Subject: frame for a 5-inch racing quadcopter

Hello,

We sell parts to pilots who build their own first-person-view racing quadcopters. We'd like our own frame kit for 5-inch propellers, 218 mm from motor to motor across the diagonal, sold without electronics, motors or battery. We expect to sell 1,000 a year.

The buyer adds 0.45 kg:
- four motors of 35 g, up to 29 mm across, with M3 screws on circles of 16 to 19 mm; the shaft clip needs a space 8 mm across and 1.5 mm deep
- boards on the 30.5 mm square M3 pattern, 20 mm tall with plugs, and a video transmitter 5 mm thick
- a camera 19 to 20 mm wide, held by M2 side screws, to be tilted from 20 to 50 degrees and moved 10 mm in height by hand
- a rear-facing SMA antenna socket, panel hole 6.5 mm
- a battery strapped underneath.

The propellers must clear everything by 3 mm. Each motor pulls 15 N, and its seat may not rise more than 1.5 mm at that, or the flight controller fights the frame.

These aircraft crash daily, on grass and concrete, often in the wet. A motor seat should take 100 N up or down without staying bent, and the middle of the top 200 N. Against a flat wall the frame should touch before a motor does. At the trackside the pilot should be able to replace only the damaged piece, with hand tools.

The bare frame should weigh 75 g and stand no more than 50 mm high, to fit our carry case.

Our works and regular suppliers cover turning, milling, laser cutting and bending, stamping, casting, extrusion, injection moulding, printing in rigid plastics, anodising and standard hardware. None of them machines fibre laminates.

Regards,
Purchasing

# The design

**What flying and crashing ask**

Four motors give 60 N. On about 0.535 kg all-up that is 112 m/s², so the boards and battery (0.45 kg less four 35 g motors, 0.31 kg) pull on the hub with 35 N. These loads are small. The 100 N at a motor seat and the 200 N on the top are crash loads, and they set the sections. The 75 g works against both.

**A square of rotors round a narrow cage**

With the motors on a square, neighbours stand 154 mm apart and 127 mm propellers leave 27 mm between their tips. I also look at a stretched pattern, 140 mm wide and 167 mm long on the same diagonal. It brings the propellers to 1.4 mm from the camera mounts, so it fails the 3 mm. The square also lets all four arms be identical.

The cage stands on four posts, 27 mm apart across and 79 mm lengthwise. A 20 mm camera and a soft mount on each side just fit that width. The nearest part to a propeller is then the tip of a forward-pointing camera mount, about 4.5 mm away. Posts 3.5 mm further out on each side would leave little over 1 mm.

**Loose arms in a sandwich**

A one-piece frame saves screws, but one bent corner scraps it. I use four separate arms, clamped between a main plate and a lower plate by two M3 screws each, 10.8 and 32.5 mm from the centre. The stack screw of the boards passes midway between them.

Arms under a single 1.5 mm plate would be lighter. In a 100 N crash an arm then pushes on the plate at its outer screw with 100 × 98.2 / 21.7 = 453 N. The 7.5 mm wide lobe that covers the arm leaves the deck 3.7 mm further in and sees about 600 MPa there, which bends it for good. With two plates, 6.5 mm apart between their middles, the moment at full thrust becomes a pull and a push of 15 × 109 / 6.5 = 250 N.

The roots end in right-angled points with 0.2 mm between neighbours, so under a hard sideways blow they lean on each other.

**Sheet that springs back**

Carbon laminate would be lighter, but nobody on the supplier list machines it. Among metals I compare aluminium grades at the arm's net section beside the outer screw: 4.3 mm wide, 5 mm thick, 76.5 mm from the motor, section modulus 17.9 mm³.

- 7075-T6 (yield 500 MPa): 500 × 17.9 / 76.5 = 117 N.
- 6061-T6 (yield 275 MPa): 64 N, too weak.
- 7075-T6 at 4 mm: 75 N, too weak.

So the arms are 5 mm 7075-T6, and the plates are the same alloy, all anodised black. At 15 N the net section sees 64 MPa, about an eighth of the yield.

**Taking weight out from below**

With solid arms and 2 mm main and lower plates the frame comes to about 103 g. I thin those two plates to 1.5 mm, put a 4 mm slot in each root and cut five pockets in the underside of each shank. The pockets leave a 1 mm floor and widen from 3 to 4 mm toward the motor, as the bending moment falls. Ribs of 1.2 mm between them resist twist. The top stays flat for the motor leads.

Taking the weakest pocketed section (35 mm⁴) all the way, the motor rises 15 × 76.5³ / (3 × 71,000 × 35) = 0.9 mm. Bending of the slotted root between its screws adds 0.25 mm.

**A tip that meets the wall first**

Level and moving straight ahead, the frame meets a wall at 45° to its arms. A 29 mm motor then reaches 91.6 mm from the centre line. The arm's pointed tip runs 21.8 mm past the motor axis and reaches 92.7 mm. A tip shorter than about 20.3 mm would let the motor touch first.

**Deck height and the top plate**

Boards and transmitter need 20 + 5 = 25 mm. Posts of 25 mm leave nothing over, and 35 mm posts bring the frame to 50.7 mm. I take 28 mm.

The top plate has a 20 mm waist with two 3.2 mm slots, through which the transmitter is tied. As a simple span loaded at mid-length, it yields at 2 × 500 × 9.07 / 36 = 250 N when 2 mm thick. At 1.5 mm it would yield at 142 N, so this plate stays at 2 mm.

**Camera and antenna held by grip**

Clamps with screws would hold the camera, but they add parts and pass on every knock. I use TPU rings with a 4.7 mm bore, stretched over 5 mm knurled posts. Two camera brackets slide and turn by hand, and one shape serves both sides when turned over. Once the camera is screwed between them they can no longer turn. The antenna bridge spans both rear posts and carries the socket.

**Routing and moulding**

At 4,000 arms and 1,000 of each plate a year, routing from sheet suits the outlines. The arm is cut from both sides: holes, slots and shaft pocket from the top, then reliefs and outline from below. Inside corners have radii of 1.1 mm or more for the cutter.

The available printers run rigid plastics only, which would not stretch over a post, so the mounts are injection moulded with 1° of draft. Neither mould needs a side action: a loose pin forms the bracket's bore, and the bridge's socket hole is drilled afterwards.

**Bought parts, leads and battery**

- Eight M3 × 12 button-head screws pass 8 mm of stack and a 4 mm lock nut, and end level with its crown, so no tip points at the battery.
- Four M3 standoffs, 28 mm long, take eight M3 × 8 screws, with 6 mm or more of thread.
- All screws and nuts are stainless A2, because blackened steel rusts if left wet. At 0.9 N m a dry arm screw pulls with up to about 0.9 / (0.2 × 0.003) = 1,500 N, and the thin nut, the weaker of the two, bears 350 × 5.03 = 1,760 N. If the nylon ring takes 0.4 N m of the torque and the dry stainless rubs harder, about (0.9 − 0.4) / (0.3 × 0.003) = 560 N are left, still above the 453 N of a 100 N crash. The nuts are run on slowly, because stainless threads can seize.

Motor leads are taped along the arms. The battery strap crosses the main plate under the boards and drops through the side notches. Aluminium conducts, so the boards need insulating spacers.

**Assembly and changing an arm**

The hub is built upside down: arm screws standing on their heads, main plate, arms, lower plate, then nuts tightened crosswise to 0.9 N m. Turned over, it takes the standoffs, bridge, camera brackets and top plate, with thread lock on the standoff screws.

To change an arm, the pilot unscrews the motor, removes the arm's two clamp screws and the stack screw through its root, then draws it straight out. The inner head sits under the boards, so the top plate must come off and the boards be lifted.

**Check against the brief**

- 218 mm diagonal, motor circles of 16 to 19 mm, clip space, 30.5 mm pattern, 6.5 mm socket hole: met.
- Propeller clearance 3 mm: met, about 4.5 mm with the brackets forward. A bracket turned outward would leave under 2 mm.
- Room for boards and transmitter: met, 28 mm for 25, but the inner screw heads take 1.65 mm of the rest, so the strap under the boards and the transmitter's tie have 1.35 mm between them. If none so thin can be had, the posts must be longer.
- Camera width: met, 20 mm between the mounts, which the M2 side screws draw in by 0.5 mm each for a 19 mm camera. The 10 mm of height, the tilt of 20 to 50 degrees and the grip that holds the mounts: to be tested with real cameras. The brackets slide 12 mm, but a camera taller than they are may reach the main plate's ears first, which stand about 19 mm apart; they must then be cut back.
- Seat rise 1.5 mm: calculated at about 1.2 mm; to be tested, because give in the plates and slip in the clamp would add to it. At 560 N a screw and a friction of about 0.2, the clamp holds 2 × 560 × 0.2 = 224 N of the 250 N at full thrust, so it may slip.
- 100 N at a motor: 117 N at the arm's net section; to be tested, because the pocket ends and the clamp are not in that sum. Even at 1,500 N a screw, friction holds only about 600 N of up to 100 × 109 / 6.5 = 1,680 N, so the arm can slip in its screw holes and stay tilted. Closer-fitting holes or a key between arm and plates must be worked out before release; the model has neither.
- 200 N on the top: 250 N for the plate, and about 120 MPa where the main plate's ears begin, at 50 N each; to be tested with the whole cage.
- Frame before motor at a flat wall: met by 1.1 mm with the frame level; missed when it is pitched forward, because the motor stands above the arm and its top edge then leads. To lead there too, the tips must reach further forward by the motor's height times the tangent of the pitch, less that 1.1 mm; Purchasing must say up to what pitch, and for how tall a motor, before the arms are released.
- Replace only the damaged piece with hand tools: met, but the top plate must come off and the boards be lifted.
- Height 50 mm: met, 43.7 mm on the nuts. On the battery pad it is 43.7 − 4 = 39.7 mm plus the pad, which may thus be 10 mm thick at most.
- Mass 75 g: missed, at about 85 g. The arms take 41 g, the plates 21, fasteners 16, standoffs 4.5 and mounts 2. Arms of 4 mm would fail the 100 N. Titanium fasteners would save 16 × (1 − 4.4 / 7.9) = 7 g and still miss, so Purchasing must be asked before release whether 85 g, plus the pad and any longer tips, will do.
- Wet use: not shown, despite anodised aluminium and stainless screws and nuts. Crashes scratch the anodising, and bare 7075 corrodes against wet stainless steel, so scratched frames need a corrosion test before release.

The lock nuts stand 4 mm below the lower plate. The buyer needs a pad over 5 mm thick, cut out round them, or the battery rocks on the nuts. In a crash the nuts could also pierce the battery and set it on fire. So a firm pad, with room for the ends of the four stack screws too, must come with the kit, and no kit is sold before a drop test with a dummy battery shows that the pad keeps it off the nuts; the pad adds a little mass and height. Its hardness, its thickness between 5 and 10 mm, and a hold that lets the pilot take it off to reach the nuts are still to be worked out; until then the need for a safe seat for the battery is missed. The model doesn't have these changes yet: it still has the shorter arm tips, and it lacks the pad and the closer-fitting holes or key.

design.py (build123d, millimetres) builds the pieces and their assembly, and ends with product, the parts list, where each made piece names the folder of its shop programs. Its other words: bodies: what moves as one, the first standing still; joints: a tree, each at 0 in the pose drawn; holds_by: the pair that keeps a setting, or hand, or load; stops: copies that meet at the end of a range; order: each copy with the way it comes from, and how far; show: about six seconds of the product at work; carries: the load of its use; yearly: how many are made in a year; spec: the ratings, loads, sizes and flows of such a product; turn: leaves its place by turning; tools: tool points with their payload.

FILE: design.py
"""218 mm five-inch FPV racing quadcopter frame, as sold: without motors, boards, camera or battery.

+y is forward, the camera end. The frame stands on the crowns of its lock nuts.
"""
import math

from build123d import *


# Layout
wheelbase = 218
motor_r = wheelbase / 2
arm_angles = (45, 135, 225, 315)
stack_pitch = 30.5  # flight controller standard, 30.5 x 30.5 with M3
stack_r = stack_pitch / math.sqrt(2)
inner_screw_r = 10.8
outer_screw_r = 32.5
arm_screws_r = (inner_screw_r, outer_screw_r)
post_x = 13.5
post_y = 39.5
posts = [(post_x, post_y), (-post_x, post_y), (-post_x, -post_y), (post_x, -post_y)]
hole_d = 3.2  # ISO 273 close clearance for M3; the clamp's friction holds the arms
lead_in = 0.3
plate_t = 1.5
corner_r = 1.1  # least inside corner of the routed pieces

# Arm
arm_t = 5
shank_w = 6.2
root_w = 7.5  # also the width of the plates' lobes
crotch_r = 9  # between neighbouring roots, and the main plate's lobes above them
root_gap = 0.2  # between the flanks of neighbouring roots, which meet under a blow
root_nose_r = 1.5
root_blend_r = 3
motor_circles = (16, 19)  # 22xx and 23xx motors, M3 on a circle of 16 to 19
slot_angles = (45, 135, 225, 315)
pad_lobe_r = 3
pad_waist = 11.6
pad_waist_r = 4
pad_neck_r = 5
pad_neck_angle = 55
pocket_d = 8
pocket_depth = 1.5
guard_hole_d = 5.2
guard_hole_x = 12
guard_length = 21.8
guard_tip_r = 0.6
guard_flank_r = 21

relief_widths = (3, 3.5, 4, 4, 4)
relief_start = 44
relief_pitch = 12
relief_rib = 1.2
relief_r = 1.4
relief_floor = 1
seat_relief_d = 9
seat_relief_depth = arm_t - pocket_depth - relief_floor
root_slot_w = 4
root_slot_length = 15.2

# Main plate
deck_root_x = 17.7
ear_outer_x = 16.8
ear_inner_x = 9.7
ear_tip_y = 44.5
ear_chamfer = 2.4
ear_r = 1.5
bay_x = 9.2
bay_y = 32.2
bay_r = 5
window_apex_y = 12
window_base_y = 20.4
window_apex_r = 3.5
window_corner_r = 1.4

# Top plate
top_t = 2
waist_x = 10
waist_y = 15
top_ear_r = 3.1
notch_y = 27.4
notch_r = 9.8
vee_y = 24.9
vee_x = 1.7
vee_knee_y = 36.6
vee_r = 2.5
spine_x = 2.9
tie_slot_w = 3.2
tie_slot_y = (1.5, 24)
tie_slot_slant = 1.3
truss_front_y = 11.1
truss_knee_y = 22.8
truss_tip_x = 9
truss_tip_y = 29.9

# Standoff: bought, round, M3 female at both ends
post_d = 5
post_length = 28
post_chamfer = 0.3
thread_d = 3
thread_pitch = 0.5
thread_depth = 7.5
tap_drill_d = thread_d - thread_pitch
tap_drill_depth = 9.5
drill_point = 118
mouth_d = 3.2

# Soft mounts
mould_draft = 1
stretch = 0.3  # the rings are drawn at their free size, and grip the standoffs by this much
ring_bore = post_d - stretch

# Camera bracket
camera_w = 20  # between the lugs, swung forward: micro FPV camera, 19 to 20 wide; its screws draw them in on a narrow one
camera_screw_d = 2.2  # for the camera's own side screws, M2 x 4 or 5
camera_head_d = 4.2
camera_grip = 2  # of lug under the screw's head
camera_screw_x = 5.5
bracket_h = 16
bracket_ring_d = 9.4
bracket_ring_h = 2.6
ring_land_d = 6
bracket_rim_h = 1.8
bracket_rim_r = 0.6
lug_face = post_x - (camera_w + stretch) / 2  # the stretched rings bring it out to the camera's width
lug_t = 5.5
lug_h = 15
lug_reach = 8.6
lug_r = 4.5
lug_back_x = 2
lug_root_x = 3.8
lug_edge_r = 0.5
bracket_lift = 6.5

# Antenna bridge
bridge_h = 7
bridge_ring_d = 8.4
bar_t = 2.2
bar_front = bar_t - bridge_ring_d / 2
boss_w = 10.6
boss_t = 3.2
boss_blend_r = 2.5
sma_d = 6.5  # panel hole of an SMA bulkhead socket, 1/4-36
sma_z = 5.4
bridge_lift = 13.5

# Fasteners: ISO 7380 M3 button heads and ISO 10511 M3 lock nuts, all stainless A2
arm_screw_length = 12  # through the nut's nylon ring and level with its crown, so that no tip stands out toward the battery
post_screw_length = 8
head_d = 5.7
head_h = 1.65
head_rim = 0.25
head_flat_d = 2.6
head_dome_r = 3
socket_af = 2
socket_depth = 1.1
screw_tip_chamfer = 0.35
nut_af = 5.5
nut_hex_h = 2.4
nut_h = 4
nut_collar_d = 5.2
nut_collar_r = 0.6

# Heights above the floor
z_lower = nut_h
z_arm = z_lower + plate_t
z_main = z_arm + arm_t
z_main_top = z_main + plate_t
z_top = z_main_top + post_length


def polar(r, angle):
    return Vector(r * math.cos(math.radians(angle)), r * math.sin(math.radians(angle)))


def corners(sketch, *points):
    """The sketch's corners that lie at these points."""
    return [sketch.vertices().sort_by_distance(Vector(p))[0] for p in points]


def tangent_point(point, centre, r, side):
    """Where a line from the point touches the circle; side 1 is anticlockwise of the point, seen from the centre."""
    away = Vector(point) - Vector(centre)
    return Vector(centre) + polar(r, math.degrees(math.atan2(away.Y, away.X) + side * math.acos(r / away.length)))


def blend_centre(a, ra, b, rb, side):
    """The point that lies ra from a and rb from b; side 1 is to the left of the way from a to b."""
    way = b - a
    turn = math.acos((ra ** 2 + way.length ** 2 - rb ** 2) / (2 * ra * way.length))
    return a + polar(ra, math.degrees(math.atan2(way.Y, way.X) + side * turn))


def toward(a, b, distance):
    return a + (b - a).normalized() * distance


def lobes():
    """The X that clamps the four arm roots, flush with their sides."""
    with BuildSketch() as cross:
        with PolarLocations(0, 2, start_angle=arm_angles[0], angular_range=180):
            SlotCenterToCenter(2 * outer_screw_r, root_w)
        fillet(cross.vertices().sort_by_distance((0, 0, 0))[:4], crotch_r)
    return cross.sketch


def clamp_holes():
    return [polar(r, angle) for angle in arm_angles for r in (inner_screw_r, stack_r, outer_screw_r)]


def arm_outline():
    """The frame's centre is the origin, and the motor lies on +x."""
    motor = Vector(motor_r, 0)
    inner_lobe = motor + polar(motor_circles[1] / 2, slot_angles[1])
    outer_lobe = motor + polar(motor_circles[1] / 2, slot_angles[0])
    tip = motor + (guard_length - guard_tip_r, 0)
    flank = blend_centre(outer_lobe, pad_lobe_r + guard_flank_r, tip, guard_tip_r + guard_flank_r, 1)

    # The root: a right-angled point whose flanks face the neighbours, flared into the crotch
    point = Vector(root_gap / math.sqrt(2), 0)
    crotch = Vector(root_w / 2 + crotch_r, root_w / 2 + crotch_r)
    flare = crotch + polar(crotch_r, 225 + math.degrees(math.asin(root_gap / 2 / crotch_r)))
    boss = Vector(outer_screw_r, 0)
    blend_y = shank_w / 2 + root_blend_r
    blend = boss + (math.sqrt((root_w / 2 + root_blend_r) ** 2 - blend_y ** 2), blend_y)

    # The pad: neck, two lobes and the waist between them
    neck_top = inner_lobe + polar(pad_lobe_r, 90 + pad_neck_angle)
    neck_foot = neck_top - ((neck_top.Y - shank_w / 2) / math.tan(math.radians(pad_neck_angle)), neck_top.Y - shank_w / 2)
    waist = motor + (0, pad_waist / 2 + pad_waist_r)
    crossing = toward(waist, outer_lobe, (outer_lobe - waist).length * pad_waist_r / (pad_waist_r + pad_lobe_r))
    waist_end = tangent_point(crossing, waist, pad_waist_r, -1)
    lobe_start = tangent_point(crossing, outer_lobe, pad_lobe_r, -1)
    waist_start, lobe_end = (Vector(2 * motor_r - p.X, p.Y) for p in (waist_end, lobe_start))

    with BuildSketch() as arm:
        with BuildLine():
            Line(point, flare)
            RadiusArc(flare, (crotch.X, root_w / 2), -crotch_r)
            Line((crotch.X, root_w / 2), boss + (0, root_w / 2))
            RadiusArc(boss + (0, root_w / 2), toward(boss, blend, root_w / 2), root_w / 2)
            RadiusArc(toward(boss, blend, root_w / 2), (blend.X, shank_w / 2), -root_blend_r)
            Polyline((blend.X, shank_w / 2), neck_foot, neck_top)
            RadiusArc(neck_top, lobe_end, pad_lobe_r)
            Line(lobe_end, waist_start)
            RadiusArc(waist_start, waist_end, -pad_waist_r)
            Line(waist_end, lobe_start)
            RadiusArc(lobe_start, toward(outer_lobe, flank, pad_lobe_r), pad_lobe_r)
            RadiusArc(toward(outer_lobe, flank, pad_lobe_r), toward(tip, flank, guard_tip_r), -guard_flank_r)
            RadiusArc(toward(tip, flank, guard_tip_r), tip + (guard_tip_r, 0), guard_tip_r)
            mirror(about=Plane.XZ)
        make_face()
        fillet(corners(arm, neck_foot, (neck_foot.X, -neck_foot.Y)), pad_neck_r)
        fillet(corners(arm, point), root_nose_r)
    return arm.sketch


def motor_slots():
    with BuildSketch() as slots:
        with Locations((motor_r, 0)):
            with PolarLocations(sum(motor_circles) / 4, len(slot_angles), start_angle=slot_angles[0]):
                SlotCenterToCenter((motor_circles[1] - motor_circles[0]) / 2, hole_d)
    return slots.sketch


def root_slot():
    with BuildSketch() as slot:
        with Locations((stack_r, 0)):
            SlotOverall(root_slot_length, root_slot_w)
    return slot.sketch


def shank_reliefs():
    with BuildSketch() as reliefs:
        for k, width in enumerate(relief_widths):
            with Locations((relief_start + k * relief_pitch, 0)):
                RectangleRounded(relief_pitch - relief_rib, width, relief_r, align=(Align.MIN, Align.CENTER))
    return reliefs.sketch


def make_arm():
    with BuildPart() as arm:
        extrude(arm_outline(), arm_t, dir=(0, 0, 1))
        # Two clamp screws; the stack screw passes through a slot between them
        with Locations(*[(r, 0, arm_t) for r in arm_screws_r]):
            CounterSinkHole(hole_d / 2, hole_d / 2 + lead_in, counter_sink_angle=90)
        extrude(root_slot(), arm_t, mode=Mode.SUBTRACT)
        # Motor seat: four slots, and a pocket for the shaft's clip
        extrude(motor_slots(), arm_t, mode=Mode.SUBTRACT)
        with Locations((motor_r, 0, arm_t)):
            Hole(pocket_d / 2, pocket_depth)
        with Locations((motor_r + guard_hole_x, 0, arm_t)):
            Hole(guard_hole_d / 2)
        # Reliefs from below, clear of the motor screws' heads
        extrude(shank_reliefs(), arm_t - relief_floor, mode=Mode.SUBTRACT)
        with Locations((motor_r, 0)):
            Cylinder(seat_relief_d / 2, seat_relief_depth, align=(Align.CENTER, Align.CENTER, Align.MIN), mode=Mode.SUBTRACT)
    return arm.part


def make_lower_plate():
    # The stack screws pass through it, and its hub is solid
    with BuildPart() as plate:
        extrude(lobes(), plate_t)
        with Locations(Plane.XY.offset(plate_t)), Locations(*clamp_holes()):
            CounterSinkHole(hole_d / 2, hole_d / 2 + lead_in, counter_sink_angle=90)
    return plate.part


def main_outline():
    lobe_side = root_w / math.sqrt(2)
    deck_root = (deck_root_x, deck_root_x + lobe_side)
    ear = [(ear_outer_x, ear_tip_y - ear_chamfer), (ear_outer_x - ear_chamfer, ear_tip_y),
           (ear_inner_x + ear_chamfer, ear_tip_y), (ear_inner_x, ear_tip_y - ear_chamfer)]
    with BuildSketch() as deck:
        Polygon((0, 0), (deck_root_x, deck_root_x), deck_root, *ear, (bay_x, bay_y), (0, bay_y), align=None)
        fillet(corners(deck, *ear), ear_r)
        fillet(corners(deck, (bay_x, bay_y)), bay_r)
        mirror(about=Plane.YZ)
        mirror(about=Plane.XZ)
        add(lobes())
        fillet(corners(deck, *[(i * deck_root[0], j * deck_root[1]) for i in (1, -1) for j in (1, -1)]), corner_r)
    return deck.sketch


def main_windows():
    """They lighten the deck and pass leads and ties; their sides run along the arms."""
    half = window_base_y - window_apex_y
    with BuildSketch() as windows:
        Polygon((0, window_apex_y), (half, window_base_y), (-half, window_base_y), align=None)
        fillet(corners(windows, (0, window_apex_y)), window_apex_r)
        fillet(corners(windows, (half, window_base_y), (-half, window_base_y)), window_corner_r)
        mirror(about=Plane.XZ)
    return windows.sketch


def make_main_plate():
    with BuildPart() as plate:
        extrude(main_outline(), plate_t, dir=(0, 0, 1))
        extrude(main_windows(), plate_t, dir=(0, 0, 1), mode=Mode.SUBTRACT)
        with Locations(Plane.XY.offset(plate_t)), Locations(*clamp_holes()):
            CounterSinkHole(hole_d / 2, hole_d / 2 + lead_in, counter_sink_angle=90)
        with Locations(*posts):
            Hole(hole_d / 2)
    return plate.part


def top_outline():
    front_ear, rear_ear = Vector(post_x, post_y), Vector(post_x, -post_y)
    notch = Vector(0, notch_y + notch_r)
    crossing = toward(notch, front_ear, (front_ear - notch).length * notch_r / (notch_r + top_ear_r))
    notch_end = tangent_point(crossing, notch, notch_r, -1)
    front_inner = tangent_point(crossing, front_ear, top_ear_r, -1)
    front_outer = tangent_point((waist_x, waist_y), front_ear, top_ear_r, 1)
    rear_outer = tangent_point((waist_x, -waist_y), rear_ear, top_ear_r, -1)
    rear_inner = rear_ear - (top_ear_r, 0)
    vee = [(rear_inner.X, -vee_knee_y), (vee_x, -vee_y)]
    with BuildSketch() as top:
        with BuildLine():
            RadiusArc((0, notch_y), notch_end, -notch_r)
            Line(notch_end, front_inner)
            ThreePointArc(front_inner, front_ear + (0, top_ear_r), front_outer)
            Polyline(front_outer, (waist_x, waist_y), (waist_x, -waist_y), rear_outer)
            ThreePointArc(rear_outer, rear_ear - (0, top_ear_r), rear_inner)
            Polyline(rear_inner, *vee, (0, -vee_y), (0, notch_y))
        make_face()
        fillet(corners(top, *vee, (waist_x, waist_y), (waist_x, -waist_y)), vee_r)
        mirror(about=Plane.YZ)
    return top.sketch


def top_windows():
    """Two slots for ties, and the two windows of the rear truss, each drawn through the centres of its corners."""
    inner, outer = spine_x + corner_r, spine_x + tie_slot_w - corner_r
    rear, front = tie_slot_y[0] + corner_r, tie_slot_y[1] - corner_r
    with BuildSketch() as windows:
        Polygon((inner, rear + tie_slot_slant), (outer, rear), (outer, front), (inner, front), align=None)
        Polygon((inner, -truss_front_y), (inner, -truss_knee_y), (truss_tip_x, -truss_tip_y), align=None)
        offset(amount=corner_r)
        mirror(about=Plane.YZ)
    return windows.sketch


def make_top_plate():
    with BuildPart() as plate:
        extrude(top_outline(), top_t, dir=(0, 0, 1))
        extrude(top_windows(), top_t, dir=(0, 0, 1), mode=Mode.SUBTRACT)
        with Locations(Plane.XY.offset(top_t)), Locations(*posts):
            CounterSinkHole(hole_d / 2, hole_d / 2 + lead_in, counter_sink_angle=90)
    return plate.part


def make_standoff():
    # The fine diamond knurl along its whole length is drawn plain, like the threads
    point = tap_drill_d / 2 / math.tan(math.radians(drill_point / 2))
    with BuildPart() as post:
        Cylinder(post_d / 2, post_length / 2, align=(Align.CENTER, Align.CENTER, Align.MIN))
        chamfer(post.edges().filter_by(GeomType.CIRCLE).sort_by(Axis.Z)[0], post_chamfer)
        with BuildSketch(Plane.XZ):
            Polygon((0, 0), (mouth_d / 2, 0), (thread_d / 2, (mouth_d - thread_d) / 2), (thread_d / 2, thread_depth),
                    (tap_drill_d / 2, thread_depth), (tap_drill_d / 2, tap_drill_depth), (0, tap_drill_depth + point), align=None)
        revolve(axis=Axis.Z, mode=Mode.SUBTRACT)
        mirror(about=Plane.XY.offset(post_length / 2))
    return post.part


def bracket_body():
    """The camera bracket before its holes: two rings about z, and the lug, drafted both ways from y = 0."""
    nose = (lug_reach - lug_r, 0)
    root = (lug_root_x, lug_h / 2)
    shoulder = tangent_point(root, nose, lug_r, -1)
    ring_z = (bracket_h - bracket_ring_h) / 2
    with BuildSketch(Plane.XZ) as lug:
        with BuildLine():
            Polyline((lug_back_x, 0), (lug_back_x, lug_h / 2), root, shoulder)
            RadiusArc(shoulder, (lug_reach, 0), lug_r)
            mirror(about=Plane.XZ)
        make_face()
    with BuildPart() as rings:
        with BuildSketch(Plane.XZ) as section:
            with Locations((0, ring_z), (0, -ring_z)):
                Polygon((0, -bracket_ring_h / 2), (ring_land_d / 2, -bracket_ring_h / 2), (bracket_ring_d / 2, -bracket_rim_h / 2),
                        (bracket_ring_d / 2, bracket_rim_h / 2), (ring_land_d / 2, bracket_ring_h / 2), (0, bracket_ring_h / 2), align=None)
            fillet(section.vertices().group_by(Axis.X)[-1], bracket_rim_r)
        revolve(axis=Axis.Z)
        # these are flush with the lug on the camera's side, so that it fits
        split(bisect_by=Plane.XZ.offset(lug_face), keep=Keep.BOTTOM)
    with BuildPart() as body:
        extrude(lug.sketch, lug_face, taper=mould_draft)
        extrude(lug.sketch, lug_face - lug_t, taper=mould_draft)
        faces = body.faces().filter_by(Plane.XZ).sort_by(Axis.Y)
        fillet([e for face in (faces[0], faces[-1]) for e in face.edges() if e.center().X > lug_root_x], lug_edge_r)
        add(rings.part)
    return body.part


def ring_hole(height):
    """The bore of a soft ring from z = 0 up, with a lead-in at each end; it has no draft, because it grips."""
    r = ring_bore / 2
    with BuildPart() as hole:
        with BuildSketch(Plane.XZ):
            Polygon((0, 0), (r + lead_in, 0), (r, lead_in), (r, height - lead_in), (r + lead_in, height), (0, height), align=None)
        revolve(axis=Axis.Z)
    return hole.part


def make_camera_bracket():
    """About its standoff: the lug points to +x, and the camera lies against its -y face. Upside down it serves the other side."""
    body, bore = bracket_body(), ring_hole(bracket_h)
    with BuildPart() as bracket:
        add(body)
        with Locations((0, 0, -bracket_h / 2)):
            add(bore, mode=Mode.SUBTRACT)
        with Locations(Location((camera_screw_x, lug_t - lug_face, 0), (-90, 0, 0))):
            CounterBoreHole(camera_screw_d / 2, camera_head_d / 2, lug_t - camera_grip)
    return bracket.part


def bridge_blank():
    """The antenna bridge before the socket's hole: its plan, drafted upward from the flat underside, trimmed to its rear view."""
    bore = ring_hole(bridge_h)
    with BuildPart() as body:
        with BuildSketch():
            with Locations((post_x, 0), (-post_x, 0)):
                Circle(bridge_ring_d / 2)
            with Locations((0, bar_front)):
                Rectangle(2 * post_x, bar_t, align=(Align.CENTER, Align.MAX))
                Rectangle(boss_w, boss_t, align=(Align.CENTER, Align.MAX))
        extrude(amount=sma_z + boss_w, taper=mould_draft)
        with BuildSketch(Plane.XZ) as rear_view:
            with Locations((0, sma_z)):
                Circle(boss_w / 2)
            Rectangle(2 * (post_x + bridge_ring_d), bridge_h, align=(Align.CENTER, Align.MIN))
            fillet(corners(rear_view, (boss_w / 2, bridge_h), (-boss_w / 2, bridge_h)), boss_blend_r)
        extrude(amount=bridge_ring_d, both=True, mode=Mode.INTERSECT)
        with Locations((post_x, 0), (-post_x, 0)):
            add(bore, mode=Mode.SUBTRACT)
    return body.part


def make_antenna_bridge():
    """Between the rear standoffs; the socket points to -y."""
    blank = bridge_blank()
    with BuildPart() as bridge:
        add(blank)
        with BuildSketch(Plane.XZ):
            with Locations((0, sma_z)):
                Circle(sma_d / 2)
        extrude(amount=bridge_ring_d, mode=Mode.SUBTRACT)
    return bridge.part


def button_screw(length):
    r = thread_d / 2
    with BuildPart() as screw:
        with BuildSketch(Plane.XZ):
            with BuildLine():
                Polyline((head_flat_d / 2, head_h), (0, head_h), (0, -length), (r - screw_tip_chamfer, -length),
                         (r, screw_tip_chamfer - length), (r, 0), (head_d / 2, 0), (head_d / 2, head_rim))
                RadiusArc((head_d / 2, head_rim), (head_flat_d / 2, head_h), -head_dome_r)
            make_face()
        revolve(axis=Axis.Z)
        with BuildSketch(Plane.XY.offset(head_h)):
            RegularPolygon(socket_af / 2, 6, major_radius=False)
        extrude(amount=-socket_depth, mode=Mode.SUBTRACT)
    return screw.part


def make_arm_screw():
    return button_screw(arm_screw_length)


def make_standoff_screw():
    return button_screw(post_screw_length)


def make_lock_nut():
    with BuildPart() as nut:
        with BuildSketch():
            RegularPolygon(nut_af / 2, 6, major_radius=False)
        extrude(amount=nut_hex_h)
        Cylinder(nut_collar_d / 2, nut_h, align=(Align.CENTER, Align.CENTER, Align.MIN))
        fillet(nut.edges().sort_by(Axis.Z)[-1], nut_collar_r)
        Hole(thread_d / 2)
    return nut.part


z_bracket = z_main_top + bracket_lift + bracket_h / 2
z_bridge = z_main_top + bridge_lift
arm_screws = [(polar(r, angle), angle) for r in arm_screws_r for angle in arm_angles]

if __name__ == "__main__":
    arm, standoff, bracket = make_arm(), make_standoff(), make_camera_bracket()
    arm_screw, standoff_screw, lock_nut = make_arm_screw(), make_standoff_screw(), make_lock_nut()
    assembly = Compound(children=[
        Location((0, 0, z_lower)) * make_lower_plate(),  # Lower plate-1
        *[Location((0, 0, z_arm), (0, 0, angle)) * arm for angle in arm_angles],  # Arm
        Location((0, 0, z_main)) * make_main_plate(),  # Main plate-1
        *[Location((p.X, p.Y, z_main_top)) * arm_screw for p, angle in arm_screws],  # Arm screw
        *[Location((p.X, p.Y, z_lower), (180, 0, -angle)) * lock_nut for p, angle in arm_screws],  # Lock nut
        *[Location((x, y, z_main_top)) * standoff for x, y in posts],  # Standoff
        *[Location((x, y, z_main), (180, 0, 0)) * standoff_screw for x, y in posts],  # Standoff screw, thread lock
        Location((post_x, post_y, z_bracket), (0, 180, 0)) * bracket,  # Camera bracket-1
        Location((-post_x, post_y, z_bracket)) * bracket,  # Camera bracket-2
        Location((0, -post_y, z_bridge)) * make_antenna_bridge(),  # Antenna bridge-1
        Location((0, 0, z_top)) * make_top_plate(),  # Top plate-1
        *[Location((x, y, z_top + top_t)) * standoff_screw for x, y in posts],  # Standoff screw, thread lock
    ])


def copies(name, first, last):
    return [f"{name}-{n}" for n in range(first, last + 1)]


sheet = {"material": "aluminium 7075-T6", "finish": "#38383a anodised aluminium"}
tpu = {"material": "TPU", "finish": "#e01c1c plastic"}
payload_kg = 0.45  # motors, boards, camera and battery, which the buyer adds
motor_thrust = 15  # N, one 2207 motor with a 5-inch propeller at full power
deck_load = 35  # N, battery, boards and camera at the full thrust of all four
bracket_travel = [-bracket_lift, post_length - bracket_h - bracket_lift]
bridge_travel = [-bridge_lift, post_length - bridge_h - bridge_lift]

product = {
    "name": "218 mm 5-inch FPV racing quadcopter frame",
    "yearly": 1000,
    "pieces": {
        "Arm": {"folder": "arm", **sheet},
        "Main plate": {"folder": "main_plate", **sheet},
        "Lower plate": {"folder": "lower_plate", **sheet},
        "Top plate": {"folder": "top_plate", **sheet},
        "Standoff": {"bought": f"knurled round standoff M3 x {post_length}, female-female, outside {post_d}, aluminium",
                     "material": "aluminium 6061-T6", "finish": "#b01c2a anodised aluminium",
                     "threads": [{"male": False, "d": thread_d, "pitch": thread_pitch, "from": [0, 0, mouth], "to": [0, 0, end]}
                                 for mouth, end in ((0, thread_depth), (post_length, post_length - thread_depth))]},
        "Camera bracket": {"folder": "camera_bracket", **tpu},
        "Antenna bridge": {"folder": "antenna_bridge", **tpu},
        "Arm screw": {"bought": f"ISO7380 M3x{arm_screw_length}", "finish": "stainless steel"},
        "Standoff screw, thread lock": {"bought": f"ISO7380 M3x{post_screw_length}", "finish": "stainless steel"},
        "Lock nut": {"bought": "ISO10511 M3", "finish": "stainless steel"},
    },
    "bodies": {"frame": ["Main plate-1"], "right bracket": ["Camera bracket-1"], "left bracket": ["Camera bracket-2"],
               "bridge": ["Antenna bridge-1"]},
    # The kit has no drives: the rotor axes are the four motor seats, and what moves is set by hand and stays by friction
    "joints": [
        {"name": "right bracket", "type": "turn-slide", "on": "frame", "moves": "right bracket", "at": [post_x, post_y, z_bracket],
         "axis": [0, 0, 1], "range": {"slide": bracket_travel, "turn": [-180, 180]}, "holds_by": ["Camera bracket-1", "Standoff-1"]},
        {"name": "left bracket", "type": "turn-slide", "on": "frame", "moves": "left bracket", "at": [-post_x, post_y, z_bracket],
         "axis": [0, 0, 1], "range": {"slide": bracket_travel, "turn": [-180, 180]}, "holds_by": ["Camera bracket-2", "Standoff-2"]},
        {"name": "bridge", "type": "slide", "on": "frame", "moves": "bridge", "at": [0, -post_y, z_bridge],
         "axis": [0, 0, 1], "range": bridge_travel, "holds_by": ["Antenna bridge-1", "Standoff-3"]},
    ],
    "stops": [{"joint": joint, "at": at, "between": [copy, plate]}
              for joint, copy, travel in (("right bracket.slide", "Camera bracket-1", bracket_travel),
                                          ("left bracket.slide", "Camera bracket-2", bracket_travel),
                                          ("bridge", "Antenna bridge-1", bridge_travel))
              for at, plate in zip(travel, ("Main plate-1", "Top plate-1"))],
    # The hub is built upside down and from one side, on a nest with eight hexagon bits and a rest for each motor pad.
    # The screws stand on the bits as locating pins, two for each arm; the nuts are tightened crosswise, to 0.9 N m.
    # Then the frame is turned over for the cage.
    "order": [
        {"put": copies("Arm screw", 1, 8)},
        {"put": ["Main plate-1"], "from": [0, 0, -1], "travel": 20},
        *[{"put": [copy], "from": [0, 0, -1], "travel": 20} for copy in copies("Arm", 1, 4)],
        {"put": ["Lower plate-1"], "from": [0, 0, -1], "travel": 20},
        {"put": copies("Lock nut", 1, 8), "from": [0, 0, -1], "travel": 10},
        {"put": copies("Standoff screw, thread lock", 1, 4), "from": [0, 0, -1], "travel": 20},
        {"put": copies("Standoff", 1, 4), "from": [0, 0, 1], "travel": 20},
        {"put": ["Antenna bridge-1"], "from": [0, 0, 1], "travel": 30},
        {"put": copies("Camera bracket", 1, 2), "from": [0, 0, 1], "travel": 30},
        {"put": ["Top plate-1"], "from": [0, 0, 1], "travel": 20},
        {"put": copies("Standoff screw, thread lock", 5, 8), "from": [0, 0, 1], "travel": 20},
    ],
    "show": [
        {"move": {"right bracket.turn": -90, "left bracket.turn": 90}, "seconds": 1.5},
        {"move": {"right bracket.slide": bracket_travel[0], "left bracket.slide": bracket_travel[0], "bridge": bridge_travel[0]}, "seconds": 1.2},
        {"move": {"right bracket.slide": bracket_travel[1], "left bracket.slide": bracket_travel[1], "bridge": bridge_travel[1]}, "seconds": 1.5},
        {"move": {"right bracket.slide": 0, "left bracket.slide": 0, "bridge": 0}, "seconds": 1},
        {"move": {"right bracket.turn": 0, "left bracket.turn": 0}, "seconds": 1},
    ],
    "tools": [{"on": "Main plate-1", "at": [0, 0, z_main_top], "payload_kg": payload_kg}],
    "carries": [{"on": ["Main plate-1"], "newtons": deck_load}],
    "spec": {
        "grams": 75,
        "size": [186, 186, None],
        "use": "outdoor",
        "mates": [["Main plate-1", f"holes {stack_pitch}"], ["Arm-1", f"PCD {motor_circles[0]}"]],
        "loads": [{"on": copy, "newtons": motor_thrust, "way": [0, 0, 1], "at": [polar(motor_r, angle).X, polar(motor_r, angle).Y, z_main]}
                  for copy, angle in zip(copies("Arm", 1, 4), arm_angles)],
    },
}
